We sell a series of toy battle robots that children of about six and up play against each other on the living-room floor. We need a new one: a small battery-driven robot that starts at a clap and moves forward with its arms and legs going as if it marched. It has a shoulder gun that the child can aim, makes light and gun sounds, and exchanges shots with the robots already sold. Those shots are 940 nm infrared on a 38 kHz carrier. When it is beaten, large pieces must fly off by themselves. The child pushes them back on, and the robot starts again.

It is a cheap product, bought as a present. Cost comes right after safety. We make about 100,000 a year, can carry tooling over such a run, and assemble on our own benches with unskilled hands. Pieces should therefore go together one way only, without adjustment.

Children will hold the robot while it runs, twist it and drop it. Nothing may break when a moving limb or the drive is held fast. It is used dry and indoors. It must meet EN 71-1, EN IEC 62115 and ASTM F963, including a battery compartment that a child can't open.

| Need | Target or limit |
|---|---|
| Size, ready to play | 170 wide, 130 deep, 160 mm high at most |
| Mass with cells | 250 g at most |
| Supply | 4.5 V, replaceable household cells |
| Speed on a smooth floor | 0.12 m/s or more |
| Running time per set of cells | 1 h or more |
| Visible travel | hands 25 mm, feet 10 mm or more |
| Aim of the gun | 60 degrees or more |
| Stands on a slope of | 8 degrees, any way round |
| Twist on a leg or the gun | 0.34 N m, nothing breaks |
| Energy of a thrown piece | 0.05 J at most |
| Push to refit a piece | 10 N at most |

## Design

**What the brief asks of the mechanism**

Three things move: the toy itself, four limbs, and a release that throws pieces off. At 250 g, climbing 8 degrees takes 2.45 × sin 8° = 0.34 N. With about 0.25 N of rolling drag that makes 0.6 N at the floor.

The harsher cases come from the child: a held wheel, a held limb, and 0.34 N m on a leg or the gun. Stops must carry the twist, and clutches must protect the gears.

**Marching, bursting and cells: the choices**

| Choice | Option | At the brief's limits | Result |
|---|---|---|---|
| Moving | Real walking | One foot, about 40 mm off the middle, carries 2.45 N: 100 N mm of tipping at each step | Loses |
| | Wheels between legs that only mime | The legs carry nothing | Chosen |
| Bursting | Second motor | 17 g more, at least 15:1 of extra gearing, and 20 × 15 × 25 mm of the torso | Loses |
| | The same motor, run backward | One wrap spring and one cam | Chosen |
| Cells | Three AA | 35 g more on the back moves the balance about 5 mm rearward | Loses |
| | Three AAA | 32 × 44.5 × 10.5 mm, about 34 g | Chosen |

The base is 30 mm wide inside and holds motor and gears, so the cells go into a backpack. The price of the burst drive is that the toy can't back up or steer. It also rolls back one wheel turn, 69 mm, while the release rises.

**One motor, two speeds**

A bought 130 motor runs at about 7,000 rpm on 4.5 V. Gears of module 0.5 reduce this by 24/8 × 2.5³ = 46.9. That gives 149 rpm at wheels of 22 mm, or 0.17 m/s. A branch turns the gait shaft at half the wheels' speed, so each leg takes 1.2 steps a second.

| Axis | Needs | Motor gives | Limit |
|---|---|---|---|
| Wheels | 0.6 N × 11 mm = 7 mN m | 0.7 × 46.9 × 0.6 = 20 mN m | clutch, about 30 mN m |
| Gait shaft | about 8 mN m, estimated | 0.7 × 93.8 × 0.45 = 30 mN m | clutch, about 70 mN m |
| Release cam | 9 N × 2.2 mm = 20 mN m | 55 mN m at half the stall torque | leaf switch reports the stroke |

Wheels and gait run together. Seen from the wheels they take 7 + 8/2 = 11 of the 20 mN m. Stalled, the motor would put 2.7 × 46.9 × 0.6 = 76 mN m into the axle gear, which is why that gear drives through sprung ridges. The gait branch has its own sprung clutch, so a held leg doesn't load the teeth with the full stall torque. Steel shafts of 2 mm run in holes of 2.12 mm in the shells.

**Legs that step without touching the floor**

Two eccentrics with 2.5 mm of throw, set opposite each other, work two rods that rise through a column into the torso. Each rod's top turns a shoulder crank of 8.5 mm, so the arm swings asin(2.5/8.5) = 17 degrees each way. Lower down, a pin on the rod presses a finger on the hip spindle 8.3 mm from its axis. The leg steps about 16 degrees forward, and its weight brings it back.

The soles hang 1.8 mm above the floor. A spindle alone has 0.2 mm of play in a bearing 4.8 mm long, which would drop the outer toe, 43 mm out from the bearing's middle, by 1.8 mm. One 3 mm steel axle through both spindles therefore gives each the other's bearing as well.

A twist of 0.34 N m puts 0.34/0.0115 = 30 N on the finger where it meets its stop. At the finger's thin section, 2.5 × 3.2 mm and 5 mm away, that is 35 MPa. At the forward stop the finger bears on its tip, 6.5 mm away, which makes about 39 MPa. With the rod at its lowest, a leg twisted backward meets the rod's pin first, with 0.34/0.0077 = 44 N, and the clutch can't give way. Acting 1.7 mm out, that bends the 3 mm pin with 28 MPa; the rod's own bending must be worked out before release.

**Throwing off arms and gun**

Forward running opens the wrap spring's coil, so it slips. Reversing tightens it, and it takes the cam along. The cam lifts a slider 4 mm. The slider's fingers raise a latch at each arm, and its wedge draws the gun's catch 1.6 mm.

Ejector springs then push each piece off. They fall from 3.5 to 1.7 N over 4 mm, which makes 10 mJ. Tapered noses latch the pieces again, and three switches in series tell the controller that the toy is whole. A flat and a groove on each arm's peg let it into its own shoulder only, the right way up. An arm that is forced slips on its peg at a sprung detent.

With the flat alone, left and right arms could be swapped, and would then point backward. So a rib in each socket fits the peg's groove, and left and right are mirror images: a swapped peg meets either the flat or the rib. The rib stands 0.6 mm in the way of the round peg, and play gives back only 0.2 mm. This costs a second hub mould. Each hub takes its crank one way only, by a wide and a narrow tongue. On the wrong side its latch window would face down, or its crank would point away from the rod.

The gun turns from -5 to 70 degrees between stops. At the -5 degree stop the twist puts 0.34/0.0044 = 77 N on a lug that bears on about 3 mm² of the socket, or 25 MPa. At the 70 degree stop the lug meets only an edge, on a lever of 3.4 mm, with 0.34/0.0034 = 100 N, which may dent it: the front shell needs a face there that meets the lug flat.

**Pieces, materials and processes**

At 100,000 a year every plastic piece is injection moulded. Draft is 0.6 to 1 degree on most faces. Where the mould's halves shut on each other at the main openings, the edges lean 3 degrees. Shell walls are 1.25 to 1.5 mm.

| Pieces | Material | Process |
|---|---|---|
| Base, pelvis, torso, chest, cannon, backpack, limbs, gun, wheels | ABS | moulded; cannon head painted |
| Gears, clutches, eccentric, cam, rods, cranks, hubs, spindles, pegs, plungers, latches, catch, slider, rollers | acetal | moulded; slides well on steel and ABS |
| Window | red PC | moulded |
| Tyres, microphone sleeve | TPE | moulded |
| Axles and shafts | cold-heading steel | cut and pointed on a header, knurled where the wheels are pressed on (knurl not drawn yet) |
| Springs | spring steel | coiled |
| Board | FR4 | machine placed |

Bought parts are the motor, cells, contacts, speaker, microphone, infrared lamp, switches, plugs and sockets, screws, and the door's nut and washer.

**Electrics and leads**

One board of 21.4 × 26.4 mm stands behind the window, through which its lamp and receiver are to work; the board's components aren't in the model yet. The cannon's lens is the infrared lamp. The motor's leads climb a walled channel in the column. Motor, sensors and cells reach the board through three plugs of 2, 4 and 5 poles, so they can't all go in unless each is in its own socket. No lead enters a piece that flies off.

**Assembly and service**

1. Build the shafts on the bench. Lay the left rod in the base shell, push in the gait train, add axle, gears, motor and the other rods, and screw on the lid. Press on wheels and rollers.
2. Close the pelvis round column and hip spindles.
3. Screw the backpack to the torso's back. Lay hubs, slider, latches and catch into that shell, which lies open like a tray. Set it on the pelvis and join the rods.
4. Fit electrics and chest to the torso's front, plug in, and close it with four screws from behind.
5. Add cells, door and legs, then latch on the arms and gun.

The battery door swings on hooks and is held by an M2 screw, which a washer keeps in the door. Two of the torso's screws lie behind the cells.

**Check against the brief**

| Target | Verdict |
|---|---|
| Size | Met: 150 × 114 × 140 mm of 170 × 130 × 160; limbs and gun stay inside the limits through their travel |
| Mass | 190 g estimated; to be weighed |
| Supply | Met: three AAA cells, 4.5 V |
| Speed | 0.17 m/s worked out; to be tested on worn cells |
| Running time | about 0.6 Ah at this current / 0.4 A = 1.5 h; to be tested |
| Travel | Met: hands 2 × 58 × sin 17° = 34 mm (25 needed), feet 55 × sin 16° = 15 mm (10 needed) |
| Aim | Met: 75 degrees (60 needed) |
| Clap, light, sounds, shots | Microphone, speaker and infrared lamp chosen; controller, receiver and red lamp still to be chosen. The sold robots' shot code must come from the client, then range and response be tested |
| Slope | To be tested. Wheels and rollers stand 49.5 mm apart; with the balance 70 mm up, 8 degrees uses 10 mm of the 25 mm fore and aft of the middle, or of about 21 mm sideways, less the pull of the gun on the right, still to be worked out. That the stopped motor keeps the wheels from rolling isn't shown |
| Twist | To be tested: finger about 40 MPa; gun stop 25 MPa at one end of its travel, an edge contact at the other, to be changed; rod not worked out |
| Drops | Not shown; drop tests to EN 71-1 are due |
| One way only | Missed at the arm latch, which also fits turned round and needs a key, and at the knee plate, which also fits upside down and needs pegs of two sizes |
| Thrown energy | Met: about 10 mJ from the spring, of 50 allowed |
| Refitting push | About 5 N expected; to be tested |
| Held limb or drive | Clutches at wheels, gait and arms; slip torques to be tested |
| Standards | Captive door screw fitted; to be tested |
| Volume and cost | Suits 100,000 a year; not costed |

Weak spots that stay open:

- Once play and settling are taken off, the feet may clear the floor by only about 0.5 mm; the soles should be raised.
- An arm is pushed home through its own detent spring of 5 N, which is little more than ejector, latch and switch need together. It needs a stiffer spring than the axle clutch's, which it now shares.
- The slider's return spring reaches about 800 MPa at full lift, with little reserve against fatigue; a shorter free length would lower that.

design.py (build123d, millimetres) builds the pieces and their assembly, and ends with product, the parts list, where each made piece names the folder of its shop programs. Part 1 of 4:

FILE: design.py
"""Battle mech toy: one motor rolls it, swings its legs and arms and, run backward, bursts it apart."""

import math
from contextlib import contextmanager
from functools import cache

from build123d import *

# x points to the robot's left, y to its back. Outlines along X are (y, z), along Y (x, z), along Z (x, y).

X, Y, Z = 0, 1, 2
ADD, CUT, KEEP = Mode.ADD, Mode.SUBTRACT, Mode.INTERSECT
LEFT, RIGHT = 1, -1
SIDES = (LEFT, RIGHT)

# Mouldings and fastenings
WALL, LIMB_WALL = 1.5, 1.25
DRAFT, DEEP_DRAFT = 1, 0.6
SHUT_OFF = 3  # the lean of an opening's edge, where the mould's halves shut on each other
CORNER, ROOT = 0.7, 0.4  # radii inside the shells: where walls meet, and at the roots of ribs and bosses
PLAY = 0.2
PRESS = 0.05
GLUE = 0.05
SMALL_SCREW = (2, 6)  # tapping screws: diameter and length
LARGE_SCREW = (2.3, 7)
SHAFT = 2
SHAFT_BORE = 2.12

# Gear train, module 0.5
MODULE, BACKLASH, CENTRE_PLAY = 0.5, 0.08, 0.05
PINION_TEETH, CROWN_TEETH, SMALL_TEETH, LARGE_TEETH, IDLER_TEETH, GAIT_TEETH = 8, 24, 10, 25, 22, 20
SHIFT = 0.25  # the small gears are shifted out, their wheels in
GEAR_FACE, COMPOUND_LENGTH = 2.2, 7.2
STAGE = LARGE_TEETH / SMALL_TEETH
REDUCTION = CROWN_TEETH / PINION_TEETH * STAGE**3
STAGE_CENTRES = MODULE * (SMALL_TEETH + LARGE_TEETH) / 2 + CENTRE_PLAY


def polar(centre, radius, angle):
    return (centre[0] + radius * math.cos(math.radians(angle)), centre[1] + radius * math.sin(math.radians(angle)))


def bearing(a, b):
    return math.degrees(math.atan2(b[1] - a[1], b[0] - a[0]))


WHEEL_D, TYRE, WHEEL_X, WHEEL_WIDTH = 22, 1.2, 18.8, 4.7
AXLE = (-28, WHEEL_D / 2)
CROWN_AXIS = polar(AXLE, STAGE_CENTRES, 20.5)
LAY_AXIS = polar(CROWN_AXIS, STAGE_CENTRES, 27)
IDLER_AXIS = polar(LAY_AXIS, MODULE * (SMALL_TEETH + IDLER_TEETH) / 2 + CENTRE_PLAY, 62)
GAIT_AXIS = polar(IDLER_AXIS, MODULE * (IDLER_TEETH + GAIT_TEETH) / 2 + CENTRE_PLAY, 64)
MOTOR_X, MOTOR_Y, MOTOR_Z = -7, -7.1, CROWN_AXIS[1]  # the middle of the can's front
CROWN_X, SECOND_X, THIRD_X, OUTPUT_X, IDLER_X = -11.2, -7.6, -4, 1, 3.5  # where each gear begins on its shaft
IDLER_FACE, LAY_HUB = 2.8, 2.4
CLUTCH_SPRING, CLUTCH_SLEEVE = (5.2, 0.5, 7), 3.8  # springs: outside, wire, fitted length
GAIT_SPRING = (5.2, 0.5, 3.4)
CLUTCH_FREE, GAIT_FREE, SPRING_FREE, EJECTOR_FREE = 10.3, 5.3, 16, 16
AXLE_DOGS, GAIT_DOGS = (2.7, 4.5), (2.3, 3.9)  # the radii between which a slip clutch's ridges lie
PLATE_X, PLATE_THICK, PLATE_R, PRONG = 7.6, 1.3, 5.2, (4.1, 5.1, 2.2)  # the gait's slip clutch, on the lay shaft
CARRIER_X, CARRIER_THICK = PLATE_X + PLATE_THICK + GAIT_SPRING[2], 1
FRONT_AXLE, REAR_AXLE, GEAR_SHAFT, LAY_SHAFT, COLUMN_SHAFT = 44.6, 40.6, 29.6, 30.4, 24.4
ROLLER_D, ROLLER_X, ROLLER_WIDTH = 11, 17.2, 3.4
ROLLER_AXIS = (21.5, ROLLER_D / 2)

# Gait and burst mechanism
THROW, ECCENTRIC_D, STRAP_D = 2.5, 8.8, 11.2
ROD_X, ROD_THICK = 8.6, 2
SHEAVE_X = ROD_X - ROD_THICK / 2 - PLAY / 2
FLANGE_X, FLANGE_D = SHEAVE_X - 0.8, 11.4
HIP = (-8, 57)
HIP_SWING, HIP_FINGER, HIP_JOURNAL, FINGER_THICK = 20, 13, 6, 3.2
HIP_AXLE, HIP_SHANK = (3, 54.8), 6.8  # one steel rod runs through both spindles, so that the legs can't sag
SHOULDER = (5, 85)
CRANK, CRANK_WEB = SHOULDER[0] - GAIT_AXIS[0], 1.4
CRANK_SCREW = (2.6, 1.9, 3.6)  # shoulder screw: its shoulder's diameter and length, and the length of its 2 mm thread
CRANK_X = ROD_X + ROD_THICK / 2 + 0.3
CRANK_AT = (GAIT_AXIS[0], SHOULDER[1])
ROD_LENGTH = math.hypot(SHOULDER[1] - GAIT_AXIS[1], THROW)
LUG_D = 3
LUG = (3.8, HIP[1] + (FINGER_THICK + LUG_D) / 2 + 0.25 - GAIT_AXIS[1])  # the pin that works the hip, from the rod's big end
RELEASE, CAM_D, CAM_X, CAM_HUB, CAM_SLEEVE = 4, 10, 1, 5.5, 3.8
LOST_MOTION = 0.4  # under the release rod, so that the latches seat fully
CAM_THROW = (RELEASE + LOST_MOTION) / 2
# The wrap spring is wound right-hand, 0.22 smaller than its two drums, and the eccentric drives its -x end:
# walking turns that end positively about +x, which opens the coil; the reverse winds it tight, and it takes the cam along.
WRAP_SPRING, WRAP_MIDDLE, WRAP_HAND = (CAM_HUB + 0.38, 0.3, 5.8), -3.4, "right"
CAM_FLOAT, CAM_KEY = 0.1, 1.6  # the eccentric bottoms on the gait gear's sleeve, whose half-round end clocks it
RELEASE_ROD = (2.6, 3)
SLIDER_Z, SLIDER_THICK, SLIDER_WIDTH, SLIDER_EYE_Z, FINGER_Z = 90.6, 1.8, 4, 88.5, 97
BAR_WIDTH, BAR_HALF, EYE_THICK = 8, 20, 2
FORK_LIFTER, FORK_LEAF, FORK_LEAF_WIDTH = (89.7, 90.7), (91.8, 92.6), 2.4  # each end of the slider: a stiff finger under a latch's bridge, a leaf over it
STEM_THICK, STEM_BACK, STEM_FOOT = 2.1, 7, 79
OVERTRAVEL, HUB_FLOAT = 0.6, 0.2
FRAME_RIB = (12.8, 14.3)
HUB_D, HUB_FROM, HUB_BORE, HUB_STEP, CRANK_JOURNAL = 9, FRAME_RIB[1] + HUB_FLOAT, 6, 25.5, 7.6
PEG_D, PEG_FLAT, PEG_NECK, PEG_TIP, PEG_NOSE = 5, 1.7, 2.6, 25.6, 2.5
LATCH, LATCH_HALF, LATCH_GUIDE = (28.6, 30), 6, 1.2
SPRING_LENGTH = 8
SPRING, EJECTOR_SPRING = (4.4, 0.3, SPRING_LENGTH), (4, 0.35, SPRING_LENGTH)
SPRING_PIN = 3.4  # guides a return spring
PLUNGER_D, PLUNGER_FLANGE, EJECT = 3, (4.6, 1.3), 4
EJECTOR_X = HUB_STEP - EJECT - PLUNGER_FLANGE[1]  # where the spring bears on an arm's plunger
TAIL_D, TAIL_X = 2, 4.7  # an arm's plunger reaches this far in when the arm is latched
LEAF_X, LEAF_Z, LEAF_GAP = (9.4, 14.4, 26.4), 99.35, 1.2
SENSOR_BLOCK, SENSOR_LEAF, SENSOR_GAP, SENSOR_PUSH = (-1.15, 1.65, 4, 3), 9.5, 0.4, 0.9  # the switches that tell that arms and gun are back
ARM_SENSOR, GUN_SENSOR = (TAIL_X + 0.8, 14.5, SHOULDER[1] - 0.5), (-18, 18.2, 101.5)
GUN_PEG_D, GUN_GROOVE, GUN_PEG_Z, CATCH_Z, CATCH_THICK = 7, 0.9, 99, 101.3, 1.4
GUN_SOCKET = (GUN_PEG_D + PLAY, 0.4)  # its bore and lead-in
CATCH_TRAVEL, CATCH_DROP = 1.6, 0.7  # back from the gun's groove, and on into the empty socket
CATCH_HEEL, CATCH_END, CATCH_SPRING_Z = -16, -10.2, 98.9
CATCH_TOE = (CATCH_HEEL - CATCH_THICK, FINGER_Z - 0.3, 0.3)  # the round corner that rides on the slider's wedge
WEDGE_BACK, WEDGE_GAP, WEDGE_SLOPES = -19.7, 0.4, (55, 42)  # slopes from upright: under the dropped catch, and over its travel
GUN_TURN, GUN_LUG, GUN_LUG_Z = (-5, 70), 2.4, 105.3  # aimed further in, the gun would fall back on the torso

# Base and column
BASE_SEAM, BASE_HALF, BASE_WALL = -9, 16.5, 1.4
BASE_NOSE = [(-37.8, 2.5, 6.5), (-37.8, 15, 6), (-30, 23.5, 6), (-10, 26.5), (4.6, 26.5), (11.5, 23), (11.5, 2.5)]
NOSE_PANEL = [(-38.3, 3, 6), (-38.3, 15.2, 6.5), (-30.25, 23.95, 6.5), (-18, 25.8), (-18, 3)]  # stands proud in the middle of the nose
BASE_TAIL = [(0, 2.6), (0, 26.3), (21, 26.3), (26.6, 20.5), (26.6, 2.6)]
BASE_PANEL = [(-28.5, 22.4), (-10, 25.4), (4.3, 25.4), (10.4, 22.3), (10.4, 4), (-16, 4), (-15, 13), (-18.5, 19.5)]
BASE_SCREWS, BASE_SCREW_X, BASE_BOSS_X = [(-25.8, 21), (-11.4, 6.6), (22.9, 14)], -14.7, -13.4
COLUMN_HALF, COLUMN_BACK, COLUMN_TOP = 11.3, 10, 47.6
COLUMN = [(-14.8, 24), (-14.8, 29), (-18.4, 41), (-18.4, COLUMN_TOP), (COLUMN_BACK, COLUMN_TOP), (COLUMN_BACK, 24)]
COLUMN_RIM = COLUMN_TOP + 1  # at the seam
RIB_Z, RIB_PITCH, RIB_FRONT, RIB_STEP, RIB_THICK = 26.5, 3.7, -16.2, -1.15, 1.4

# Pelvis
PELVIS_HALF, PELVIS_Z, PELVIS_TOP, PELVIS_FRONT, PELVIS_BACK = 14.5, 44.5, 66.6, -22, 13.2
NECK_HALF, NECK_FRONT, NECK_BACK, NECK_TOP = 11.8, -12, 11, 69.7
NECK_RIM = NECK_TOP + 0.9  # at the seam
HIP_BEARING_X = 17.8
PELVIS_SCREWS = [(-3.9, z) for z in (52.2, 62)]

# Torso
TORSO_SEAM = SHOULDER[0]
FLOOR_Z, ROOF_Z, TORSO_FRONT, TORSO_BACK, BROW = 66.5, 104.8, -30.5, 24.4, -11
FLANK = [(TORSO_SEAM, FLOOR_Z), (-31.6, 61.6), (-32.6, 62), (-36.8, 76.6), (-35.6, 78), (-19, 82.6), (-4, 87), (TORSO_SEAM, 87.2)]
FLANK_SECTION = [(13.7, 58), (23.2, 58), (29.4, 77.5), (29.4, 89), (19.3, 89), (19.3, 77.5), (13.7, 62)]
FLANK_SEAM = -16.7
BELLY, BELLY_BACK = [(25.9, FLOOR_Z), (29.4, 77.5), (29.4, 87.2)], 16.5
DRUM, DRUM_R, BAND_R, DRUM_X, SOCKET_X = (TORSO_SEAM, 86), 19.4, 21.3, 34, 39.6
GUN_AT, GUN_SEAT_Z = (-28.5, TORSO_SEAM), DRUM[1] + BAND_R
TORSO_SCREWS = [at for s in SIDES for at in ((s * 17.3, 73.5), (CAM_X + s * 5.6, 100.7))]
SPEAKER_Z, MIC_AT, SLEEVE_D = 85.5, (-17.8, 84), 5.6
CHEST_SCREWS, CHEST_POST_Y = [(s * 7.4, 71.6) for s in SIDES], -38
BOARD_SIZE, BOARD_Y, BOARD_Z, BOARD_THICK = (21.4, 26.4), -34.5, 89.2, 1
BOARD_SCREWS = [(s * 7.7, 97.6) for s in SIDES]
LEADS, PAD_PITCH, PAD_ROW = ("microphone", "speaker", "cells", "switch", "motor", "leaf", "rebuilt"), 2.2, 11.8
BOARD_PADS = {name: [(PAD_PITCH * (k - 2.5), PAD_PITCH * n - PAD_ROW) for n in (0, 1)] for k, name in enumerate(LEADS)}
BOARD_PADS["lamp"] = [(s * PAD_PITCH / 2, PAD_ROW) for s in SIDES]
HARNESS_SLOT = (-3.7, 3.7, 69.5, 73.5)
PLUG_PITCH, SOCKET_THICK, SOCKET_LENGTH, SOCKET_Y = 1.25, 4.2, 8, -15.5  # wire-to-wire plugs, as Molex PicoBlade
SOCKETS = {"Motor": (2, 0), "Sensor": (4, 12), "Pack": (5, -12)}  # poles, and where each lies on the torso's floor

# Chest and cannon
CHEST_HALF, CHEST_TOP, CHEST_FOOT, CHEST_WALL = 13, 106.3, 60.2, 1.4
CHEST = [(BROW, CHEST_FOOT), (-39.6, 60.5), (-40.2, 63.5), (-47.6, 71.3), (-50.2, 102.6), (-48.8, 103.8), (-41, 105.9), (BROW, CHEST_TOP)]
WINDOW_SIZE, WINDOW_AT, WINDOW_LEAN = (15.2, 25.2), (-48.9, 87.2), 4.75
CANNON_Z, CANNON_Y, CANNON_D, CANNON_LENGTH = 111.4, -46, 14.4, 16
HOOD_HALF = 9.5
HOOD = [(-20.5, CHEST_TOP), (-21.6, 112.9), (-38.5, 115.5), (-41.3, 115.1), (-41.3, 114.1), (-32.5, CHEST_TOP)]
LAMP_Y = -54

# Backpack
PACK_HALF, PACK_Z, PACK_TOP, PACK_BACK = 26.5, 64, 105.6, 38.8
CELL_D, CELL_LENGTH, CELL_PITCH = 10.3, 44.3, 10.6  # IEC LR03 (AAA): 10.5 x 44.5 at most
CELL_Y, CELL_Z = 31.6, 71.2
BAY_HALF, BAY_TOP = 25.1, 98.1
PACK_SCREWS = [(s * 9.5, CELL_Z + CELL_PITCH * 1.5) for s in SIDES]
PACK_WIRES = [(4, CELL_Z + CELL_PITCH * 1.5), (-10.5, CELL_Z + CELL_PITCH * 0.5)]
CONTACT_X, CONTACT_THICK, CONTACT_BARB, DIMPLE = 23.9, 0.3, 0.8, 0.5
DOOR_SCREW, SWITCH_AT, SWITCH_WIRES = (13, 101.8), (-11.8, 101.5), (-10.4, 100.6)
DOOR_Z, CAPTIVE_SCREW = PACK_Z + 1.3, (5, 1.45, 2.9)  # the screw's length, and the diameter and length of its neck
RETAINER = (4, 1.55, 0.4)  # the washer that keeps it in the door: outside, hole, thickness
NUT_THICK = 1.6

# Legs, in the leg's own axes: x outward, the hip disc on the x axis
LEG_SPLAY, LEG_TOE_OUT, HIP_DISC_X, HIP_DISC_OUT = 14, 9, 37.7, 10.5
THIGH_HALF, SHANK_HALF, KNEE_Y, ANKLE_Z = 8, 6.3, -21.5, -42
THIGH = [(7.8, 5), (4.8, 8.6), (-3, 8.2), (KNEE_Y, -6), (KNEE_Y, -17), (-12, -15.5), (0, -10.4), (7.8, -1.5)]
CALF = [(KNEE_Y + 0.1, -12), (-10.5, -12), (-9.5, -20.5), (-2.5, -24.3), (0.6, -19.3), (4.6, -21.5), (7, -26.3), (1, -34.8), (-5, -34.8), (-10, -29.8), (KNEE_Y + 0.1, -26.6)]
SHIN = [(-7.5, -28), (-14, -36), (-14, -41), (-1.2, -41), (-0.2, -28)]
ANKLE = [(-11.5, -34), (-16.3, -34.4), (-20.4, -41), (-20.4, ANKLE_Z), (-0.8, ANKLE_Z), (-0.8, -38)]
LEG_SCREWS = [(-15.3, -21.3), (1, -28)]
KNEE_SIZE, KNEE_Z, KNEE_PEGS = (19.6, 20.2), -16.7, (-4.5, 4.5)
FOOT_AT = (42, -20)
SOLE_Z = 1.8  # heels and toes swing clear of the floor, and the wheels carry the toy
TENON = (-3.2, 3.2, -16, -5, 3.5)  # x, y and depth under the ankle

# Arms, in the upper arm's own axes: x outward, the origin in the shoulder ball
ARM_PITCH, ARM_TURN, ARM_SPLAY = 12, 10, 16
BALL_R, BALL_FLAT, BALL_DROP, PEG_ROOT = 9.4, 7.6, 2.4, 41.6
DETENT_D, DETENT_X, DETENT_SPRING_X, DETENT_PILOT = 7.6, 2.7, 4, 2.8  # where a forced arm slips on its peg
ELBOW_AT, ELBOW_PEG = (-0.4, -20.3), 5
ELBOW_TURN, ELBOW_BEND = -2, 30
WRIST_Y, WRIST_Z = -33, -10.8
TUBE_D, TUBE_AT, TUBE_LENGTH = 13.4, (-28.8, -8.2), 3.6

# Gun, from the pedestal's axis
GUN_BODY = (-26, 5.5, 119.6, 130.8)
GUN_FRONT, PEDESTAL_D = -12, 20.6
BARREL_AT, BARREL_RISE, BARREL_D, BARREL_RING, BARREL_LENGTH, COLLAR_D = (-19, -14, 126), 7.5, 3.6, 3.1, 56, 13.2
GUN_SCREWS = [(-9, 125.4), (6.4, 131.6)]
BARREL_SPIGOT, SPIGOT_AT, MUZZLE_PIN = 8.4, (BARREL_AT[0], BARREL_AT[2] - 0.4), 3
STAY_SEAM, STAY_SIDE, STAY_TONGUE = -10.4, -16.6, (3, 10.8, 121.8)


# ---- Features: each adds to, or cuts from, the part that is being built


def point(axis, h, u, v):
    return Vector(*[(h, u, v), (u, h, v), (u, v, h)][axis])


def rect(u0, u1, v0, v1, corner=0):
    """A rectangle, with its corners cut off by corner."""
    (u0, u1), (v0, v1), c = sorted((u0, u1)), sorted((v0, v1)), corner
    if not c:
        return [(u0, v0), (u1, v0), (u1, v1), (u0, v1)]
    return [(u0 + c, v0), (u1 - c, v0), (u1, v0 + c), (u1, v1 - c), (u1 - c, v1), (u0 + c, v1), (u0, v1 - c), (u0, v0 + c)]


def centred(width, height, at=(0, 0), corner=0):
    return rect(at[0] - width / 2, at[0] + width / 2, at[1] - height / 2, at[1] + height / 2, corner)


def both(half):
    """The whole outline from its left half."""
    return [*half, *((-u, v) for u, v in reversed(half))]


def inset(outline, by):
    """The outline with every side moved inward."""
    corners = [complex(*p[:2]) for p in outline]
    sides = list(zip(corners, corners[1:] + corners[:1]))
    inward = 1j if sum((a.conjugate() * b).imag for a, b in sides) > 0 else -1j
    normals = [inward * (b - a) / abs(b - a) for a, b in sides]
    moved = [p + by * (m + n) / (1 + (m.conjugate() * n).real) for p, m, n in zip(corners, normals[-1:] + normals, normals)]
    return [(p.real, p.imag) for p in moved]


def faceted(axis, sections):
    """A loft with flat facets through sections (place along the axis, outline), whose sides are parallel."""
    rings = [[point(axis, h, *p[:2]) for p in outline] for h, outline in sections]
    walls = [(a[k - 1], a[k], b[k], b[k - 1]) for a, b in zip(rings, rings[1:]) for k in range(len(a))]
    return Solid(Shell([Face(Wire.make_polygon(corners)) for corners in (rings[0], rings[-1], *walls)])).fix()


def lofted(axis, sections, mode=ADD):
    add(faceted(axis, sections), mode=mode)


def pad(axis, outline, start, end, bevel=0, draft=DRAFT, wall=0, mode=ADD):
    """The outline at start, extruded to end with draft and a bevel. A third number rounds a corner.
    With wall: the room inside that pad, open at start."""
    way, slope = math.copysign(1, end - start), math.tan(math.radians(draft))
    first, end, bevel = start - way * bool(wall), end - way * wall, max(round(bevel - 0.6 * wall, 1), 0)
    section = lambda h, more=0: (h, inset(outline, wall + slope * way * (h - start) + more))
    rounds = [(k, p[2] - wall) for k, p in enumerate(outline) if len(p) > 2 and p[2] > wall + bevel]
    if bevel and not rounds:
        steps = [first] * (abs(end - first) > bevel + 0.01) + [end - way * bevel]
        return lofted(axis, [*map(section, steps), section(end, bevel)], mode)
    solid, (middle, corners) = faceted(axis, [section(first), section(end)]), section((first + end) / 2)
    for k, radius in rounds:
        solid = solid.fillet(radius, [min(solid.edges(), key=lambda e: (e.center() - point(axis, middle, *corners[k])).length)])
    if bevel:
        solid = solid.chamfer(bevel, None, max(solid.faces(), key=lambda f: way * tuple(f.center())[axis]).edges())
    add(solid, mode=mode)


def corners(room, axis, seam, way):
    """The sharp edges of a room, which become the inside corners of a shell that lies this way from its seam."""
    sides = {}
    for face in room.faces():
        for edge in face.edges():
            sides.setdefault(edge, []).append((face.normal_at(edge @ 0.5), edge % 0.5))
    sharp = [edge for edge, ((first, along), *others) in sides.items() if any(first.cross(second).dot(along) > 0.2 for second, _ in others)]
    return [edge for edge in sharp if way * (tuple(edge @ 0.5)[axis] - seam) > 0.01]


def rounded(room, axis, seam, way, radius=CORNER):
    return room.solid().fillet(radius, corners(room, axis, seam, way))


def shell(axis, outline, start, end, bevel=0, draft=DRAFT, wall=0):
    """A pad that is to be hollow. With wall: the room inside it, with round corners."""
    with BuildPart() as block:
        pad(axis, outline, start, end, bevel, draft, wall)
    add(rounded(block.part, axis, start, math.copysign(1, end - start)) if wall else block.part)


@contextmanager
def blended(room, axis, seam, way):
    """Rounds the roots of the ribs and bosses that are taken out of the room meanwhile."""
    before = room.part
    yield
    roots = set(new_edges(before, combined=room.part))
    fillet([edge for edge in corners(room.part, axis, seam, way) if edge in roots], ROOT)


def rib(axis, outline, top, root, mode=CUT):
    """A rib of that outline at its top, thickening toward its root; it is taken out of a shell's room."""
    pad(axis, outline, top, root, draft=-DEEP_DRAFT, mode=mode)


def turned(axis, centre, profile, mode=ADD, rounding=0):
    """A profile of (radius, place along the axis), revolved. rounding: the radius of its corners off the axis."""
    face = Face(Wire.make_polygon([point(axis, h, centre[0], centre[1] - r) for r, h in profile]))
    if rounding:
        face = face.fillet_2d(rounding, [v for v in face.vertices() if (v.center() - point(axis, tuple(v)[axis], *centre)).length > 0.01])
    add(Solid.revolve(face, 360, Axis(point(axis, 0, *centre), point(axis, 1, 0, 0))), mode=mode)


def post(axis, centre, d, start, end, bevel=0, draft=DRAFT, mode=ADD):
    """A round boss of diameter d at start, with draft and a bevel at its end."""
    way = math.copysign(1, end - start)
    r = d / 2 - math.tan(math.radians(draft)) * abs(end - start)
    tip = [(r, end - way * bevel), (r - bevel, end)] if bevel else [(r, end)]
    turned(axis, centre, [(0, start), (d / 2, start), *tip, (0, end)], mode)


def hole(axis, centre, d, start, end, lead=0, draft=0, mode=CUT):
    """A hole from start to end, with a lead-in at its mouth."""
    way = math.copysign(1, end - start)
    mouth = [(d / 2 + lead, start), (d / 2, start + way * lead)] if lead else [(d / 2, start)]
    turned(axis, centre, [(0, start), *mouth, (d / 2 - math.tan(math.radians(draft)) * abs(end - start), end), (0, end)], mode)


def strip(a, b, left, right):
    """The outline of a strip beside the line from a to b."""
    angle = bearing(a, b) + 90
    return [polar(a, right, angle), polar(b, right, angle), polar(b, left, angle), polar(a, left, angle)]


def boss(axis, centre, d, top, root, ties=(), mode=CUT):
    """A boss that is taken out of a shell's room, tied to the near walls at the angles in ties."""
    post(axis, centre, d, top, root, draft=-DEEP_DRAFT, mode=mode)
    for angle in ties:
        rib(axis, strip(centre, polar(centre, d / 2 + 1.3, angle), 0.42 * d, -0.42 * d), top, root, mode)


def screw_boss(axis, centre, screw, top, root, ties=(), mode=CUT):
    boss(axis, centre, 1.9 * screw[0], top, root, ties, mode)


def screw_pillar(axis, centre, screw, top, root, ties=()):
    boss(axis, centre, 2 * screw[0] + 2.3, top, root, ties)


def pilot(axis, centre, screw, top, way):
    hole(axis, centre, round(0.8 * screw[0], 1) + 0.04, top, top + way * screw[1], lead=0.2, draft=DEEP_DRAFT)


def head_recess(axis, centre, screw, seat, outside):
    hole(axis, centre, 2 * screw[0] + 0.1, seat, outside, draft=-DEEP_DRAFT)


@cache
def floor_way(half, floor, seam, end):
    """An opening in a shell's floor, of this half width at its end. It widens toward the seam, and there reaches below the floor."""
    start = seam - math.copysign(1, end - seam)
    lean = abs(end - start) * math.tan(math.radians(SHUT_OFF))
    with BuildPart() as opening:
        pad(Y, rect(-half - lean, half + lean, floor - lean, floor + 3 + lean), start, end, draft=SHUT_OFF)
    return opening.part


def handed(part, side):
    """A left piece as it is, or its mirror image for the right."""
    return part if side == LEFT else part.mirror(Plane.YZ)


def symmetric(half):
    """The whole from what lies at +x."""
    half = half.split(Plane.YZ, Keep.TOP)
    return half + half.mirror(Plane.YZ)


# ---- Base with its ribbed column: a deep shell and a lid, which are the gearbox too


@cache
def skin_base(side):
    out = lambda x: side * x
    with BuildPart() as base:
        pad(X, BASE_NOSE, BASE_SEAM, out(BASE_HALF), 0.7, DEEP_DRAFT)
        pad(X, BASE_TAIL, BASE_SEAM, out(BASE_HALF - 0.1), 2.6, DEEP_DRAFT)
        if side == LEFT:
            pad(X, NOSE_PANEL, BASE_SEAM, -BASE_SEAM, draft=DEEP_DRAFT)
        pad(X, BASE_PANEL, out(BASE_HALF - 0.5), out(BASE_HALF + 1), 0.9)
        pad(X, COLUMN, BASE_SEAM, out(COLUMN_HALF), draft=DEEP_DRAFT)
        pad(X, rect(RIB_FRONT, COLUMN_BACK + 2, RIB_Z - 2, RIB_Z + RIB_THICK + 0.1), BASE_SEAM, out(14), draft=DEEP_DRAFT)  # plinth
        for k in (1, 2, 3):
            z = RIB_Z + k * RIB_PITCH
            pad(X, rect(RIB_FRONT + k * RIB_STEP, COLUMN_BACK + 1.2, z, z + RIB_THICK + 0.15), BASE_SEAM, out(COLUMN_HALF + 1), draft=DEEP_DRAFT)
        for z0, z1 in ((PELVIS_Z - 1.6, PELVIS_Z - 0.1), (COLUMN_TOP - 1.3, COLUMN_RIM + 1)):  # the pelvis' floor lies between these
            pad(X, rect(COLUMN[2][0] - 1.2, COLUMN_BACK + 1.2, z0, z1), BASE_SEAM, out(COLUMN_HALF + 1.2), draft=DEEP_DRAFT)
        with Locations(Pos(BASE_SEAM, 0, COLUMN_RIM) * Rot(Y=side * SHUT_OFF)):  # the rim falls away from the seam
            pad(Z, centred(60, 60), 0, 5, draft=0, mode=CUT)
        post(X, GAIT_AXIS, 5.2, out(COLUMN_HALF - 0.5), out(COLUMN_HALF + 2.2), 0.4)
        post(X, AXLE, 5, out(BASE_HALF - 0.5), out(WHEEL_X - PLAY), 0.3)
        post(X, ROLLER_AXIS, 5, BASE_SEAM, out(ROLLER_X - PLAY), draft=DEEP_DRAFT)
        for slot in ([(-8.6, 21.7), (-5.6, 21.7), (-1.6, 11), (-4.6, 11)], [(6.4, 21.7), (8.8, 21.2), (5, 13), (2.6, 13)], [(-11.6, 21.4), (-16.5, 20.4), (-12.6, 16.6)]):
            pad(X, slot, out(BASE_HALF + 1.1), out(BASE_HALF + 0.1), mode=CUT)
        hole(X, (-10.3, 23.2), 1.8, out(BASE_HALF + 1.1), out(BASE_HALF + 0.1))
        if side == RIGHT:
            for at in BASE_SCREWS:
                head_recess(X, at, SMALL_SCREW, BASE_SCREW_X, -BASE_HALF - 2)
    return base.part


def make_base(side):
    out = lambda x: side * x
    wall, inner = out(BASE_HALF), BASE_HALF - BASE_WALL
    cradle = MOTOR_Z + DC_MOTOR_D / 2
    motor_wall = rect(MOTOR_Y - 1.3, MOTOR_Y - PLAY, 8.8, 20.6), OUTPUT_X - PLAY  # holds the motor's front, and the lay gear
    with BuildPart() as room:
        shell(X, [*BASE_NOSE[:4], (7, BASE_NOSE[3][1]), (7, BASE_NOSE[0][1])], BASE_SEAM, wall, 0, DEEP_DRAFT, BASE_WALL)
        shell(X, BASE_TAIL, BASE_SEAM, out(BASE_HALF - 0.1), 2.6, DEEP_DRAFT, BASE_WALL)
        shaft_room = [(y, {24: 20, COLUMN_TOP: COLUMN_RIM + 4}.get(z, z)) for y, z in COLUMN]
        shell(X, shaft_room, BASE_SEAM, out(COLUMN_HALF), 0, DEEP_DRAFT, BASE_WALL)
        post(X, IDLER_AXIS, 12.5, BASE_SEAM, out(COLUMN_HALF - BASE_WALL), draft=DEEP_DRAFT)
        with blended(room, X, BASE_SEAM, side):
            post(X, IDLER_AXIS, 4.4, out(COLUMN_HALF - BASE_WALL), wall, draft=-DRAFT, mode=CUT)
        if side == LEFT:
            post(X, LAY_AXIS, MODULE * LARGE_TEETH + 2.2, BASE_SEAM, OUTPUT_X + GEAR_FACE + 1, draft=DEEP_DRAFT)
            with blended(room, X, BASE_SEAM, side):
                for axis, top in ((AXLE, 13), (CROWN_AXIS, THIRD_X + COMPOUND_LENGTH + PLAY), (LAY_AXIS, CARRIER_X + CARRIER_THICK + PLAY)):
                    post(X, axis, 4, top, wall, draft=-DEEP_DRAFT, mode=CUT)
                for y in (MOTOR_Y + 5, MOTOR_Y + 16):
                    rib(X, rect(y, y + 1.1, 3, cradle - 3), MOTOR_X + DC_MOTOR_FLATS[0] / 2 + 0.1, wall)
                rib(X, rect(MOTOR_Y + DC_MOTOR_BODY + PLAY, MOTOR_Y + DC_MOTOR_BODY + 1.3, 9, 19), MOTOR_X + 3.5, wall)
                rib(X, rect(MOTOR_Y + 18.7, MOTOR_Y + 19.8, cradle + 0.1, 27), BASE_SEAM, wall)  # holds the can down
                rib(X, rect(COLUMN_BACK - 4.8, COLUMN_BACK - 3.8, 29, COLUMN_TOP - 2), 0, wall)  # walls the motor's leads off
                post(X, ROLLER_AXIS, 4.4, 12, wall, draft=-DRAFT, mode=CUT)
            boss(X, BASE_SCREWS[0], 3.6, BASE_SEAM, wall, [99])
            with blended(room, X, BASE_SEAM, side):
                for at, angle in zip(BASE_SCREWS[1:], (-90, 0)):
                    boss(X, at, 3.6, BASE_SEAM, wall, [angle])
        else:
            with blended(room, X, BASE_SEAM, side):
                for axis, top in ((AXLE, SECOND_X - PLAY), (CROWN_AXIS, CROWN_X - PLAY / 2), (LAY_AXIS, CROWN_X - 0.6)):
                    post(X, axis, 4, top, wall, draft=-DEEP_DRAFT, mode=CUT)
                rib(X, *motor_wall, wall)
            for y in (MOTOR_Y + 5, MOTOR_Y + 16):
                rib(X, rect(y, y + 1.1, MOTOR_Z - 5, MOTOR_Z + 5), MOTOR_X - DC_MOTOR_FLATS[0] / 2 - 0.1, wall)
            for at in BASE_SCREWS:
                screw_pillar(X, at, SMALL_SCREW, BASE_BOSS_X, wall)
            post(X, ROLLER_AXIS, 4.4, -12, wall, draft=-DRAFT, mode=CUT)
    with BuildPart() as base:
        add(skin_base(side))
        add(room.part, mode=CUT)
        if side == LEFT:
            for at in BASE_SCREWS:
                screw_boss(X, at, SMALL_SCREW, BASE_BOSS_X, inner + 0.5, mode=ADD)
                pilot(X, at, SMALL_SCREW, BASE_BOSS_X, 1)
        else:
            rib(X, *motor_wall, BASE_SEAM - 2, ADD)
            post(X, AXLE, 4, SECOND_X - PLAY, BASE_SEAM, draft=-DEEP_DRAFT)  # the axle's boss reaches past the seam, and keeps the second gear off the crown's teeth
            pad(Y, [(MOTOR_X, MOTOR_Z - 3.15), (2, MOTOR_Z - 3.3), (2, MOTOR_Z + 3.3), (MOTOR_X, MOTOR_Z + 3.15)], MOTOR_Y + 1, MOTOR_Y - 2, draft=0, mode=CUT)
            hole(Y, (MOTOR_X, MOTOR_Z), 6.3, MOTOR_Y + 1, MOTOR_Y - 2)
            for at in BASE_SCREWS:
                post(X, at, 4.4, BASE_SEAM + 1, BASE_BOSS_X, draft=DEEP_DRAFT, mode=CUT)
                hole(X, at, SMALL_SCREW[0] + 0.2, BASE_SEAM, wall - 1)
        for axis in (AXLE, ROLLER_AXIS):
            hole(X, axis, SHAFT_BORE, out(WHEEL_X), out(5), draft=-DEEP_DRAFT)
        for axis, length in ((CROWN_AXIS, GEAR_SHAFT), (LAY_AXIS, LAY_SHAFT), (IDLER_AXIS, COLUMN_SHAFT), (GAIT_AXIS, COLUMN_SHAFT)):
            hole(X, axis, SHAFT_BORE, out(length / 2 + PLAY), out(3), draft=-DEEP_DRAFT)
    return base.part


def make_wheel():
    rim = WHEEL_D / 2 - TYRE
    with BuildPart() as wheel:
        turned(Z, (0, 0), [(0, 0), (2.5, 0), (2.6, WHEEL_WIDTH - WALL), (rim - 1.3, WHEEL_WIDTH - WALL), (rim - 1.2, 0), (rim - 0.25, 0), (rim, 0.8), (rim, WHEEL_WIDTH - 1), (rim + 0.6, WHEEL_WIDTH - 1),
                           (rim + 0.6, WHEEL_WIDTH - 0.3), (rim + 0.3, WHEEL_WIDTH), (0, WHEEL_WIDTH)])
        hole(Z, (0, 0), SHAFT - 0.03, 0, WHEEL_WIDTH - 1, lead=0.3)  # on the axle's knurl
        with BuildSketch(Plane.XY.offset(WHEEL_WIDTH)):
            with Locations(polar((0, 0), 5, 160)):
                SlotOverall(3.2, 1.6, rotation=90)
        extrude(amount=-0.6, mode=CUT)
    return wheel.part


def make_tyre():
    r, width, bore = WHEEL_D / 2, WHEEL_WIDTH - 1, WHEEL_D / 2 - TYRE - 0.22  # stretched onto the rim
    with BuildPart() as tyre:
        turned(Z, (0, 0), [(bore, 0), (r - 0.3, 0), (r, 0.3), (r, width - 0.3), (r - 0.3, width), (bore, width)])
    return tyre.part


def make_roller():
    r = ROLLER_D / 2
    with BuildPart() as roller:
        turned(Z, (0, 0), [(0, 0), (2, 0), (2.1, 2), (r - 1.5, 2), (r - 1.4, 0), (r, 0), (r, ROLLER_WIDTH - 0.6), (r - 0.6, ROLLER_WIDTH), (0, ROLLER_WIDTH)])
        hole(Z, (0, 0), SHAFT - PRESS, 0, ROLLER_WIDTH, lead=0.3)
    return roller.part


# ---- Pelvis: two halves round the column's top and the hip spindles


FINGER_STOP = HIP[1] - HIP_FINGER * math.sin(math.radians(HIP_SWING)) - FINGER_THICK / 2 * math.cos(math.radians(HIP_SWING))


def pelvis_blocks(way, wall=0):
    """way: -1 the front half, 1 the back."""
    end, neck = (PELVIS_BACK, NECK_BACK) if way > 0 else (PELVIS_FRONT, NECK_FRONT)
    shell(Y, rect(-PELVIS_HALF, PELVIS_HALF, PELVIS_Z, PELVIS_TOP), HIP[0], end, 0.8, DEEP_DRAFT, wall)
    shell(Y, rect(-NECK_HALF, NECK_HALF, PELVIS_TOP - 4, NECK_TOP + 3 * wall), HIP[0], neck, 0, DEEP_DRAFT, wall)
    if way < 0:
        shell(Y, rect(-12.4, 12.4, PELVIS_Z + 0.1, 58), HIP[0], -31, 2, DEEP_DRAFT, wall)
        shell(Y, rect(-9.6, 9.6, PELVIS_Z + 0.2, 58.4), HIP[0], -37.5 + bool(wall), 0.9, DEEP_DRAFT, wall)


@cache
def skin_pelvis(way):
    with BuildPart() as half:
        pelvis_blocks(way)
        neck = NECK_BACK if way > 0 else NECK_FRONT
        pad(Y, rect(-NECK_HALF - 1.4, NECK_HALF + 1.4, NECK_TOP - 1.45, NECK_RIM + 1), HIP[0], neck + way * 1.4, draft=DEEP_DRAFT)  # held in the torso's floor
        with Locations(Pos(0, HIP[0], NECK_RIM) * Rot(X=-way * SHUT_OFF)):  # the rim falls away from the seam
            pad(Z, centred(60, 60), 0, 5, draft=0, mode=CUT)
        pad(Y, rect(10, 19.3, PELVIS_Z + 0.3, 47.4), HIP[0], -32 if way < 0 else 4, draft=DEEP_DRAFT)  # flange
        turned(X, HIP, [(0, 13.5), (4.6, 13.5), (4.2, 17.4), (3.8, HIP_BEARING_X), (0, HIP_BEARING_X)])  # hip bearing
        pad(Y, rect(-1, 30, 40, 80), HIP[0], HIP[0] - way * 10, draft=0, mode=CUT)
        if way < 0:
            pad(Y, rect(-4.7, 4.7, 48.2, 60), -37.6, -36.2, mode=CUT)
            pad(Y, rect(-3.6, 3.6, 48.8, 55.4), -36, -37.3, 0.7)
            pad(Y, rect(-2.8, 2.8, 49.9, 51.1), -37.4, -36.4, mode=CUT)
            turned(X, (-27, 53.2), [(0, 11), (3.5, 11), (3.4, 14.6), (2.7, 14.7), (2.6, 16.6), (2.2, 17), (1.5, 17), (1.4, 15.5), (0, 15.5)])
            for y in (-20.2, -16):
                pad(X, centred(2, 8, (y, 58.5), 0.5), 14, 15.6, 0.5)
            pad(X, [(-17, 52), (-19, 53.2), (-21, 50), (-19.4, 48.6)], 14, 15.6, 0.4)
    with BuildPart() as whole:
        add(symmetric(half.part))
        if way > 0:
            for at in PELVIS_SCREWS:
                head_recess(Y, at, SMALL_SCREW, HIP[0] + WALL, PELVIS_BACK + 1)
    return whole.part


def column_way(way):
    """The opening in the pelvis' floor, whose ends take the column by its corners"""
    return floor_way(COLUMN_HALF + 0.1, PELVIS_Z, HIP[0], (COLUMN_BACK if way > 0 else COLUMN[2][0]) + way * 0.1)


def make_pelvis(way):
    wall = PELVIS_BACK if way > 0 else -36
    half_rod, rod_back = RELEASE_ROD[0] / 2 + PLAY, GAIT_AXIS[0] + RELEASE_ROD[1] / 2 + PLAY
    rod_front = rod_back - RELEASE_ROD[1] - 2 * PLAY
    guides = [rect(CAM_X - 2.6, CAM_X + 2.6, z, z + 1.2) for z in (COLUMN_RIM + 0.2, NECK_TOP - 1.6)]
    with BuildPart() as room:
        pelvis_blocks(way, WALL)
        add(column_way(way))
        with blended(room, Y, HIP[0], way):
            for guide in guides:
                rib(Y, guide, rod_front if way > 0 else HIP[0] + 2, wall)
        for at in PELVIS_SCREWS:
            (screw_pillar if way > 0 else screw_boss)(Y, at, SMALL_SCREW, HIP[0], wall, [90] * (way < 0 and at[1] > HIP[1]))
        (x, z), (_, foot) = PELVIS_SCREWS[0], guides[0][0]  # a web ties the lower boss to the guide
        rib(Y, rect(x, x + (3.1 if way > 0 else 2.4), foot, z), rod_front if way > 0 else HIP[0], wall)
        if way > 0:
            pad(Y, rect(CAM_X - half_rod, CAM_X + half_rod, COLUMN_TOP, NECK_TOP + 1), rod_front - 1, rod_back)
            for s in SIDES:  # stops above and below the hip's finger
                for z in (HIP[1] + FINGER_THICK / 2, FINGER_STOP - 2):
                    rib(Y, rect(s * 10.6, s * 14, z, z + 2), HIP[0] + HIP_FINGER - 1.5 - (z < HIP[1]), wall)
    with BuildPart() as pelvis:
        add(skin_pelvis(way))
        add(room.part, mode=CUT)
        if way < 0:
            for guide in guides:
                pad(Y, guide, HIP[0], rod_front - 0.05, draft=0)
        hole(X, HIP, HIP_JOURNAL + PLAY, 11, 20)
        hole(X, HIP, HIP_JOURNAL + PLAY, -11, -20)
        for at in PELVIS_SCREWS:
            if way > 0:
                hole(Y, at, SMALL_SCREW[0] + 0.2, HIP[0], HIP[0] + 2)
            else:
                pilot(Y, at, SMALL_SCREW, HIP[0], -1)
    return pelvis.part


# ---- Torso: front and back shell, parted through the shoulder axis and the gun's socket


@cache
def flank(wall=0):
    """The left side, which runs forward into the air intake."""
    with BuildPart() as side:
        if wall:
            pad(X, [(TORSO_SEAM + 1, FLOOR_Z + wall), (-31.4, FLOOR_Z + wall + 0.4), (-34, 76.2), (-19, 80.8), (TORSO_SEAM + 1, 85.4)], 12, 31, draft=0)
            pad(Y, [(12, 64), (23.5, 64), (27.9, 77.8), (27.9, 88), (12, 88)], TORSO_SEAM + 1, -40, draft=DEEP_DRAFT, mode=KEEP)
            pad(Y, [(10, 64), (16.6, 64), (21.3, 77), (21.3, 88), (10, 88)], TORSO_FRONT + wall, -40, draft=-DEEP_DRAFT, mode=CUT)
            fillet(corners(side.part, Y, TORSO_SEAM, -1), CORNER)
        else:
            pad(X, FLANK, 12, 31, draft=0)
            pad(Y, FLANK_SECTION, TORSO_SEAM, -40, draft=DEEP_DRAFT, mode=KEEP)
            pad(Z, rect(10, 22.9, -30, 10), 58, FLOOR_Z + 0.6, mode=CUT)  # leaves a skirt
    return side.part


@cache
def shoulder_drum(way, wall=0):
    """The left arch with its raised band, and the cone that carries the arm."""
    r, band, x = DRUM_R - wall, BAND_R - wall, DRUM_X - wall
    lift = (BAND_R - DRUM_R + 0.3) * (way > 0)  # behind, the band runs out into the arch
    near, far, rounding = TORSO_SEAM - way, TORSO_SEAM + way * 30, CORNER * bool(wall)
    with BuildPart() as drum:
        turned(X, DRUM, [(0, 21 + wall), (r + 0.1, 21.5 + wall), (r - 0.2, x - 1.4), (r - 1.8, x + 0.2), (0, x + 0.2)], ADD, rounding)
        turned(X, (DRUM[0], DRUM[1] + lift), [(0, 19.2 + wall), (band - lift - 0.8, 20.4 + wall), (band - lift, 21.2 + wall), (band - lift, 26.8 - wall), (band - lift - 0.8, 27.6 - wall), (0, 28.8 - wall)], ADD, rounding)
        pad(Y, [(10, 60), (40, 60), (40, 110), (x + 0.1, 110), (x + 0.1, 86.5 + wall), (28, 84 + wall), (10, 84 + wall)], near, far, draft=-DEEP_DRAFT, mode=CUT)
        cone = [(11.4, 26), (11.2, DRUM_X + 0.2), (9.9, 35.2), (9.3, 36.4), (9.2, 37.4), (8.6, 37.5), (8.5, SOCKET_X - 0.6), (7.9, SOCKET_X), (0, SOCKET_X)]
        bore = [(9.8, 24), (9.6, 33.4), (7.2, 35.6), (7, SOCKET_X - wall - 0.4), (0, SOCKET_X - wall + 0.4)]
        turned(X, SHOULDER, [(0, 26 - wall), *(bore if wall else cone)], ADD, rounding)
        pad(Y, rect(0, 50, 50, 120), TORSO_SEAM, TORSO_SEAM - way * 30, draft=0, mode=CUT)
    return drum.part


def torso_blocks(way, wall=0):
    seam = TORSO_SEAM
    add(shoulder_drum(way, wall))
    if way < 0:
        add(flank(wall))
        shell(Y, both(BELLY[:2] + [(29.4, 81)]), seam, -19, 0, DEEP_DRAFT, wall)
        shell(Y, rect(-22.7, 22.7, FLOOR_Z, 90.4), seam, TORSO_FRONT, 0.9, DEEP_DRAFT, wall)
        box = [(seam + bool(wall), 29.3, 92), (-9, 29.1, 91.3), (-24 + wall, 27.8, 89.8), (-25 + wall, 26.9, 88.9)]
        deck = [(y, inset(rect(-x, x, 78 - y / 50 - wall, z), wall)) for y, x, z in box]
        lofted(Y, deck[:2] if wall else deck)
        if wall:
            add(rounded(faceted(Y, deck[1:]), Y, deck[1][0], way))
        shell(Y, rect(-24, 24, 80, ROOF_Z), seam, BROW, 0.6, DEEP_DRAFT, wall)
        shell(Y, rect(-11.4, 11.4, 80, ROOF_Z - 0.1), seam, TORSO_FRONT, 0.6, DEEP_DRAFT, wall)  # the chest slides over this
    else:
        shell(Y, both([*BELLY[:2], (BELLY[2][0], BELLY[2][1] + wall)]), seam, BELLY_BACK, 1.5, DEEP_DRAFT, wall)
        shell(Y, both([(21.8, FLOOR_Z), (21.8, 84), (24, 86), (24, ROOF_Z)]), seam, 14, 0.6, DEEP_DRAFT, wall)
        shell(Y, rect(-21.8, 21.8, FLOOR_Z, ROOF_Z), seam, TORSO_BACK, 0.6, DEEP_DRAFT, wall)

@cache
def skin_torso(way):
    seam = TORSO_SEAM
    with BuildPart() as half:
        torso_blocks(way)
        if way < 0:
            pad(Y, [(25, 64.9), (28.8, 77.5), (28.8, 82), (31, 82), (31, 64.9)], FLANK_SEAM, FLANK_SEAM - 0.7, draft=0, mode=CUT)  # panel line
            pad(X, [(-3, 86.6), (-15.5, 81.6), (-16.6, 76.4), (-3, 80.6)], 28, 31.8, 1.3)  # strake
            pad(X, [(-1.5, 79), (-8, 76.8), (-18.4, 74.6), (-18.4, 69.8), (-5.5, 73.6)], 26.6, 30, 0.6)
            pad(X, [(-19, 75), (-33, 72.6), (-33, 74.8), (-19, 77)], 27.4, 29.9, 0.6)
            for y in (-17.4, -20.2, -23):  # gills
                pad(X, [(y - 1.6, 73), (y - 3.2, 72.8), (y - 5.2, 66.4), (y - 3.6, 66.6)], 25.4, 28.6, 0.3)
            pad(X, [(-29.3, 71.6), (-32.6, 71.2), (-31.4, 66)], 25.2, 28, 0.3)
            with Locations(Pos(0, -34.7, 69.3) * Rot(X=16)):  # the intake's face
                pad(Y, [(14.6, -7), (24, -7), (28.4, 7.2), (19.6, 7.2)], 0.1, -1.3, 0.9)
            for k in range(4):
                x, z = 16.9 + 0.98 * k, 64.8 + 3 * k
                pad(Y, [(x, z), (x + 6.4, z), (x + 6.9, z + 1.7), (x + 0.5, z + 1.7)], -40, -33.9 - 0.87 * k, mode=CUT)
            pad(Y, rect(15.8, 20.6, 81.6, 86.6), TORSO_FRONT - 0.1, TORSO_FRONT + 0.5, mode=CUT)
            for x in (17.7, 19.3):
                pad(Y, rect(x, x + 0.9, 81, 87), TORSO_FRONT + 0.7, TORSO_FRONT + 0.1)
            for z in (82.6, 84.2):
                pad(Y, rect(22.9, 26.6, z, z + 0.9), -24.5, -25.5)
            pad(Y, rect(13.6, 18, 90, 104.2), BROW + 0.2, BROW - 0.9, 0.4)
            pad(Y, rect(14.6, 16.8, 99.6, 103), BROW - 1, BROW - 0.1, mode=CUT)
            for x0, x1, r, angle in ((21.4, 26.6, BAND_R, 26), (28.2, 32.4, DRUM_R - 0.2, 32)):  # a hatch on the band and one on the arch
                with Locations(Pos(0, *DRUM) * Rot(X=-angle) * Pos(0, -r, 0)):
                    lofted(Y, [(1.2, rect(x0 - 0.5, x1 + 0.5, -4.8, 5.6)), (-0.9, rect(x0, x1, -4, 4))])
                    lofted(Y, [(-1, rect(x0 + 0.6, x1 - 0.6, -3, 3)), (0.1, rect(x0 + 0.7, x1 - 0.7, -2.2, 2.9))], CUT)
        else:  # the nook behind the belly, under the arch
            nook = min(half.vertices(), key=lambda v: (v.center() - Vector(21.8, BELLY_BACK, 84)).length)
            fillet([edge for edge in half.edges() if edge.distance_to(nook) < 0.01], CORNER)
        for k in range(6):  # side vents, open for the sound
            y, z = 12.9 - 4.15 * k, 71.9 - 0.62 * k
            if way * (y - seam) > 0:
                lofted(X, [(x, inset([(y + 1.5, z + 1.4), (y - 1.4, z + 1), (y - 1.6, z - 1.4), (y + 1.1, z - 1)], d)) for x, d in ((31, -0.1), (24.6, 0))], CUT)
        for angle in range(22, 110, 15):  # slots round the arch
            if way * (90 - angle) > 0:
                with Locations(Pos(0, *DRUM) * Rot(X=angle)):
                    pad(X, [(13, -0.9), (16.4, -1.2), (16.4, 1.2), (13, 0.9)], DRUM_X + 0.1, DRUM_X - 0.6, mode=CUT)
        pad(Y, rect(-50, 50, 50, 120), seam, seam - way * 30, draft=0, mode=CUT)
    with BuildPart() as whole:
        add(symmetric(half.part))
        turned(Z, GUN_AT, [(0, 103.8), (5.2, 103.8), (5.2, GUN_SEAT_Z - 0.4), (4.8, GUN_SEAT_Z), (0, GUN_SEAT_Z)])
        pad(Y, rect(-50, 0, 100, 120), seam, seam - way * 30, draft=0, mode=CUT)
        if way < 0:
            for at in CHEST_SCREWS:
                post(Y, at, 7, TORSO_FRONT + 0.5, CHEST_POST_Y)
            for at in BOARD_SCREWS:
                post(Y, at, 4, TORSO_FRONT + 0.5, BOARD_Y)
                pilot(Y, at, (SMALL_SCREW[0], 5.6), BOARD_Y, 1)
            for at in TORSO_SCREWS[1::2]:
                hole(Y, at, 2.8, TORSO_FRONT - 0.1, -3, draft=DEEP_DRAFT)  # cores the long bosses
            pad(Y, rect(-1.8, 2.6, 101.7, 106), TORSO_FRONT - 1, -23.5, draft=SHUT_OFF, mode=CUT)  # way of the cannon's leads
        else:
            for at in PACK_SCREWS:
                pilot(Y, at, (LARGE_SCREW[0], 6.4), TORSO_BACK, -1)
            for at in TORSO_SCREWS:
                head_recess(Y, at, LARGE_SCREW, seam + 4.1, TORSO_BACK + 1)
            stop = strip(GUN_AT, polar(GUN_AT, 12, 90 + GUN_TURN[0]), GUN_LUG / 2, -GUN_LUG / 2)[:2]
            notch = [*stop, *((-SOCKET_X, y) for _, y in reversed(stop))]
            pad(Z, notch, GUN_LUG_Z - OVERTRAVEL, GUN_SEAT_Z + 1, draft=0, mode=CUT)  # the gun turns from this notch's end to the front shell's edge
            nut, (x, z) = PACK_BACK - WALL - NUT_THICK - GLUE, SWITCH_AT  # props behind the door's nut and the switch
            post(Y, DOOR_SCREW, 4.3, TORSO_BACK - 0.1, nut, draft=DEEP_DRAFT)
            hole(Y, DOOR_SCREW, 2.3, nut, nut - 3)
            pad(Y, rect(x - 3.6, x + 3.6, z + 0.9, z + 2.2), TORSO_BACK - 0.1, PACK_BACK - WALL - SLIDE_SWITCH_H - GLUE, draft=DEEP_DRAFT)
    return whole.part


def neck_way():
    """The opening for the pelvis' neck in the floor of the torso's back"""
    return floor_way(NECK_HALF + 0.1, FLOOR_Z, TORSO_SEAM, NECK_BACK + PLAY)


def socket_width(poles):
    return PLUG_PITCH * poles + 3


def make_torso(way):
    seam, wall = TORSO_SEAM, TORSO_BACK if way > 0 else TORSO_FRONT
    slide, bar = (seam + way * (width / 2 + PLAY) for width in (SLIDER_WIDTH, BAR_WIDTH))
    slider_top, catch_top = SLIDER_Z + SLIDER_THICK + RELEASE + OVERTRAVEL, CATCH_Z + CATCH_THICK + PLAY
    socket_floor, seat_z, seat_x, pocket = GUN_PEG_Z - OVERTRAVEL - 1.2, SLIDER_Z + SLIDER_THICK + SPRING_LENGTH, CATCH_HEEL + SPRING_LENGTH, SPRING[0] / 2 + PLAY
    slider_seat = [(CAM_X + x, seat_z + z) for x, z in both([(pocket, 0), (pocket, -1.2), (pocket + 1, -1.2), (pocket + 1, 1.3)])]
    catch_seat = rect(seat_x, seat_x + 1.1, slider_top + 0.1, CATCH_Z + 0.2)
    with BuildPart() as half_room:
        torso_blocks(way, WALL)
        if way > 0:
            add(neck_way())
        else:
            pad(Y, rect(-NECK_HALF - PLAY, NECK_HALF + PLAY, FLOOR_Z - 1, FLOOR_Z + 3), seam + 1, NECK_FRONT - PLAY, draft=DEEP_DRAFT)
        for x, out in ((LATCH[0] - 0.15, -1), (LATCH[1] + 0.15, 1)):  # an arm's latch slides between these two ribs
            rib(Y, rect(x, x + out * LATCH_GUIDE, SHOULDER[1] - 0.5, SLIDER_Z + RELEASE - 0.6), seam + way * (HUB_D / 2 + 0.3), wall)
        if way > 0:  # a shelf that keeps the crank in its hub, and under it the seat of the arm's switch
            x, y, z = ARM_SENSOR
            rib(Y, rect(x + 0.9, CRANK_X - HUB_FLOAT, z + 1.65, z + 3.1), seam + 2.4, wall)
            rib(Y, rect(x - SENSOR_BLOCK[0] + GLUE + 0.04, x + 2.5, z - 1.5, z + 2), y, wall)
    with BuildPart() as room:
        add(symmetric(half_room.part))
        with blended(room, Y, seam, way):
            for s in SIDES:  # frames for the shoulder cranks and the slider, with half a bearing in each shell
                rib(Y, rect(s * FRAME_RIB[0], s * (FRAME_RIB[1] - 0.3 * (way < 0)), 78, ROOF_Z), seam, wall)
                if way > 0:  # cheeks that guide the slider's stem
                    cheek = STEM_THICK / 2 + 0.05
                    rib(Y, rect(s * cheek, s * (cheek + 1.3), STEM_FOOT, 99), bar + 0.1, wall)
        rib(Y, rect(-34, -22, socket_floor, CATCH_Z - PLAY), seam, wall)  # floor of the gun's socket
        if way > 0:
            rib(Y, rect(-23, -20, socket_floor, CATCH_Z - PLAY), seam + 6, wall)
            rib(Y, rect(-34, -24, catch_top, GUN_SEAT_Z), seam, wall)
            x, y, z = GUN_SENSOR
            rib(Y, rect(-22, x + SENSOR_BLOCK[0] - GLUE - 0.04, z - 1.5, ROOF_Z), y, wall)  # seat of the gun's switch
        rib(Y, rect(-24.4, -22.4, catch_top, GUN_SEAT_Z), seam, wall)  # holds the catch's tip down
        for s in SIDES:  # the slider's ways through the frames
            pad(Y, rect(s * 12, s * 15, SLIDER_Z - PLAY * (way < 0), slider_top), seam - way, bar, draft=0)
        pad(Y, rect(-15, -12, SLIDER_Z, CATCH_Z), seam - way, seam + way * pocket, draft=0)
        pad(Y, rect(-15, -12, CATCH_Z - PLAY, catch_top), seam - way, slide + way, draft=0)
        pad(Y, rect(12, 15, LEAF_Z - 0.65, LEAF_Z + 2.75), seam - way, slide, draft=0)
        rib(Y, rect(CAM_X - 0.55, CAM_X + 0.55, seat_z - 1.2, ROOF_Z), seam + way * (pocket + 0.1), seam + way * 40)  # closes the pocket of the slider's spring
        if way > 0:  # seats of both return springs
            rib(Y, catch_seat, seam, wall)
            rib(Y, slider_seat, seam, wall)
            rib(Y, rect(CAM_X - pocket - 1, CAM_X + pocket + 1, seat_z + 1, ROOF_Z), seam, wall)
        for at in TORSO_SCREWS:
            (screw_pillar if way > 0 else screw_boss)(Y, at, LARGE_SCREW, seam + 2.6 * (way > 0), wall, [90] * (at[1] > SLIDER_Z))
        inside = TORSO_FRONT + WALL
        if way < 0:
            turned(Y, (0, SPEAKER_Z), [(SPEAKER_D / 2 + GLUE, inside - 1), (SPEAKER_D / 2 + GLUE, inside + 1.5), (SPEAKER_D / 2 + 1.1, inside + 1.5), (SPEAKER_D / 2 + 1.1, inside - 1)], CUT)
            turned(Y, MIC_AT, [(SLEEVE_D / 2, inside - 1), (SLEEVE_D / 2, inside + 2.2), (SLEEVE_D / 2 + 1.1, inside + 2.2), (SLEEVE_D / 2 + 1.1, inside - 1)], CUT)
            for at in BOARD_SCREWS:
                screw_boss(Y, at, SMALL_SCREW, inside + 1.2, wall, [90 - math.copysign(90, at[0])])
            for poles, x in SOCKETS.values():  # rails that locate the sockets
                half = (SOCKET_THICK if x else socket_width(poles)) / 2 + 0.15
                for s in SIDES:
                    rib(Y, rect(x + s * half, x + s * (half + 1), FLOOR_Z + 0.5, FLOOR_Z + WALL + 1), SOCKET_Y, wall)
        else:
            with blended(room, Y, seam, way):
                for at in PACK_SCREWS:
                    screw_boss(Y, at, LARGE_SCREW, TORSO_BACK - 7.5, wall)
    with BuildPart() as torso:
        add(skin_torso(way))
        add(room.part, mode=CUT)
        hole(Z, GUN_AT, GUN_SOCKET[0], GUN_SEAT_Z, GUN_PEG_Z - OVERTRAVEL, lead=GUN_SOCKET[1])
        for s in SIDES:
            hole(X, SHOULDER, HUB_D + PLAY, s * 36, s * 42)
            hole(X, SHOULDER, CRANK_JOURNAL + PLAY, s * 12, s * 15)
        if way > 0:  # the seats reach past the seam, so that the open shell holds the springs
            for seat in (slider_seat, catch_seat):
                pad(Y, seat, seam, seam - pocket, draft=0)
        for at in TORSO_SCREWS:
            if way > 0:
                hole(Y, at, LARGE_SCREW[0] + 0.2, seam, seam + 5)
                post(Y, at, 4.6, seam - 3, seam + 2.6, draft=0, mode=CUT)
            else:
                post(Y, at, 1.9 * LARGE_SCREW[0], seam, seam + 2.6, 0.3, draft=0)
                pilot(Y, at, LARGE_SCREW, seam + 2.6, -1)
        if way < 0:
            hole(Y, (0, SPEAKER_Z), 16.8, inside + 0.1, TORSO_FRONT - 1)
            hole(Y, (MIC_AT[0] + 0.9, MIC_AT[1]), 1.4, inside + 0.1, TORSO_FRONT - 1)
            pad(Y, rect(*HARNESS_SLOT, 0.8), inside + 0.1, TORSO_FRONT - 1, mode=CUT)
            for at in CHEST_SCREWS:
                head_recess(Y, at, LARGE_SCREW, CHEST_POST_Y + WALL, inside + 0.1)
                hole(Y, at, LARGE_SCREW[0] + 0.2, CHEST_POST_Y - 1, CHEST_POST_Y + 2)
        else:
            for at in (*PACK_WIRES, SWITCH_WIRES):
                hole(Y, at, 3, TORSO_BACK + 1, TORSO_BACK - 2)
    return torso.part


# ---- Chest with its window


def window_frame():
    return Pos(0, *WINDOW_AT) * Rot(X=WINDOW_LEAN)


@cache
def chest_block(wall=0):
    plan = [(BROW + bool(wall), CHEST_HALF), (-43, CHEST_HALF - 0.35), (-46.4, 11.4), (-52, 9.8)]
    with BuildPart() as block:
        lofted(Y, [(y, rect(wall - x, x - wall, 55, 112)) for y, x in plan])
        pad(X, inset([(y + 3 * (y == BROW) * bool(wall), z) for y, z in CHEST], wall), -20, 20, draft=0, mode=KEEP)
    return block.part
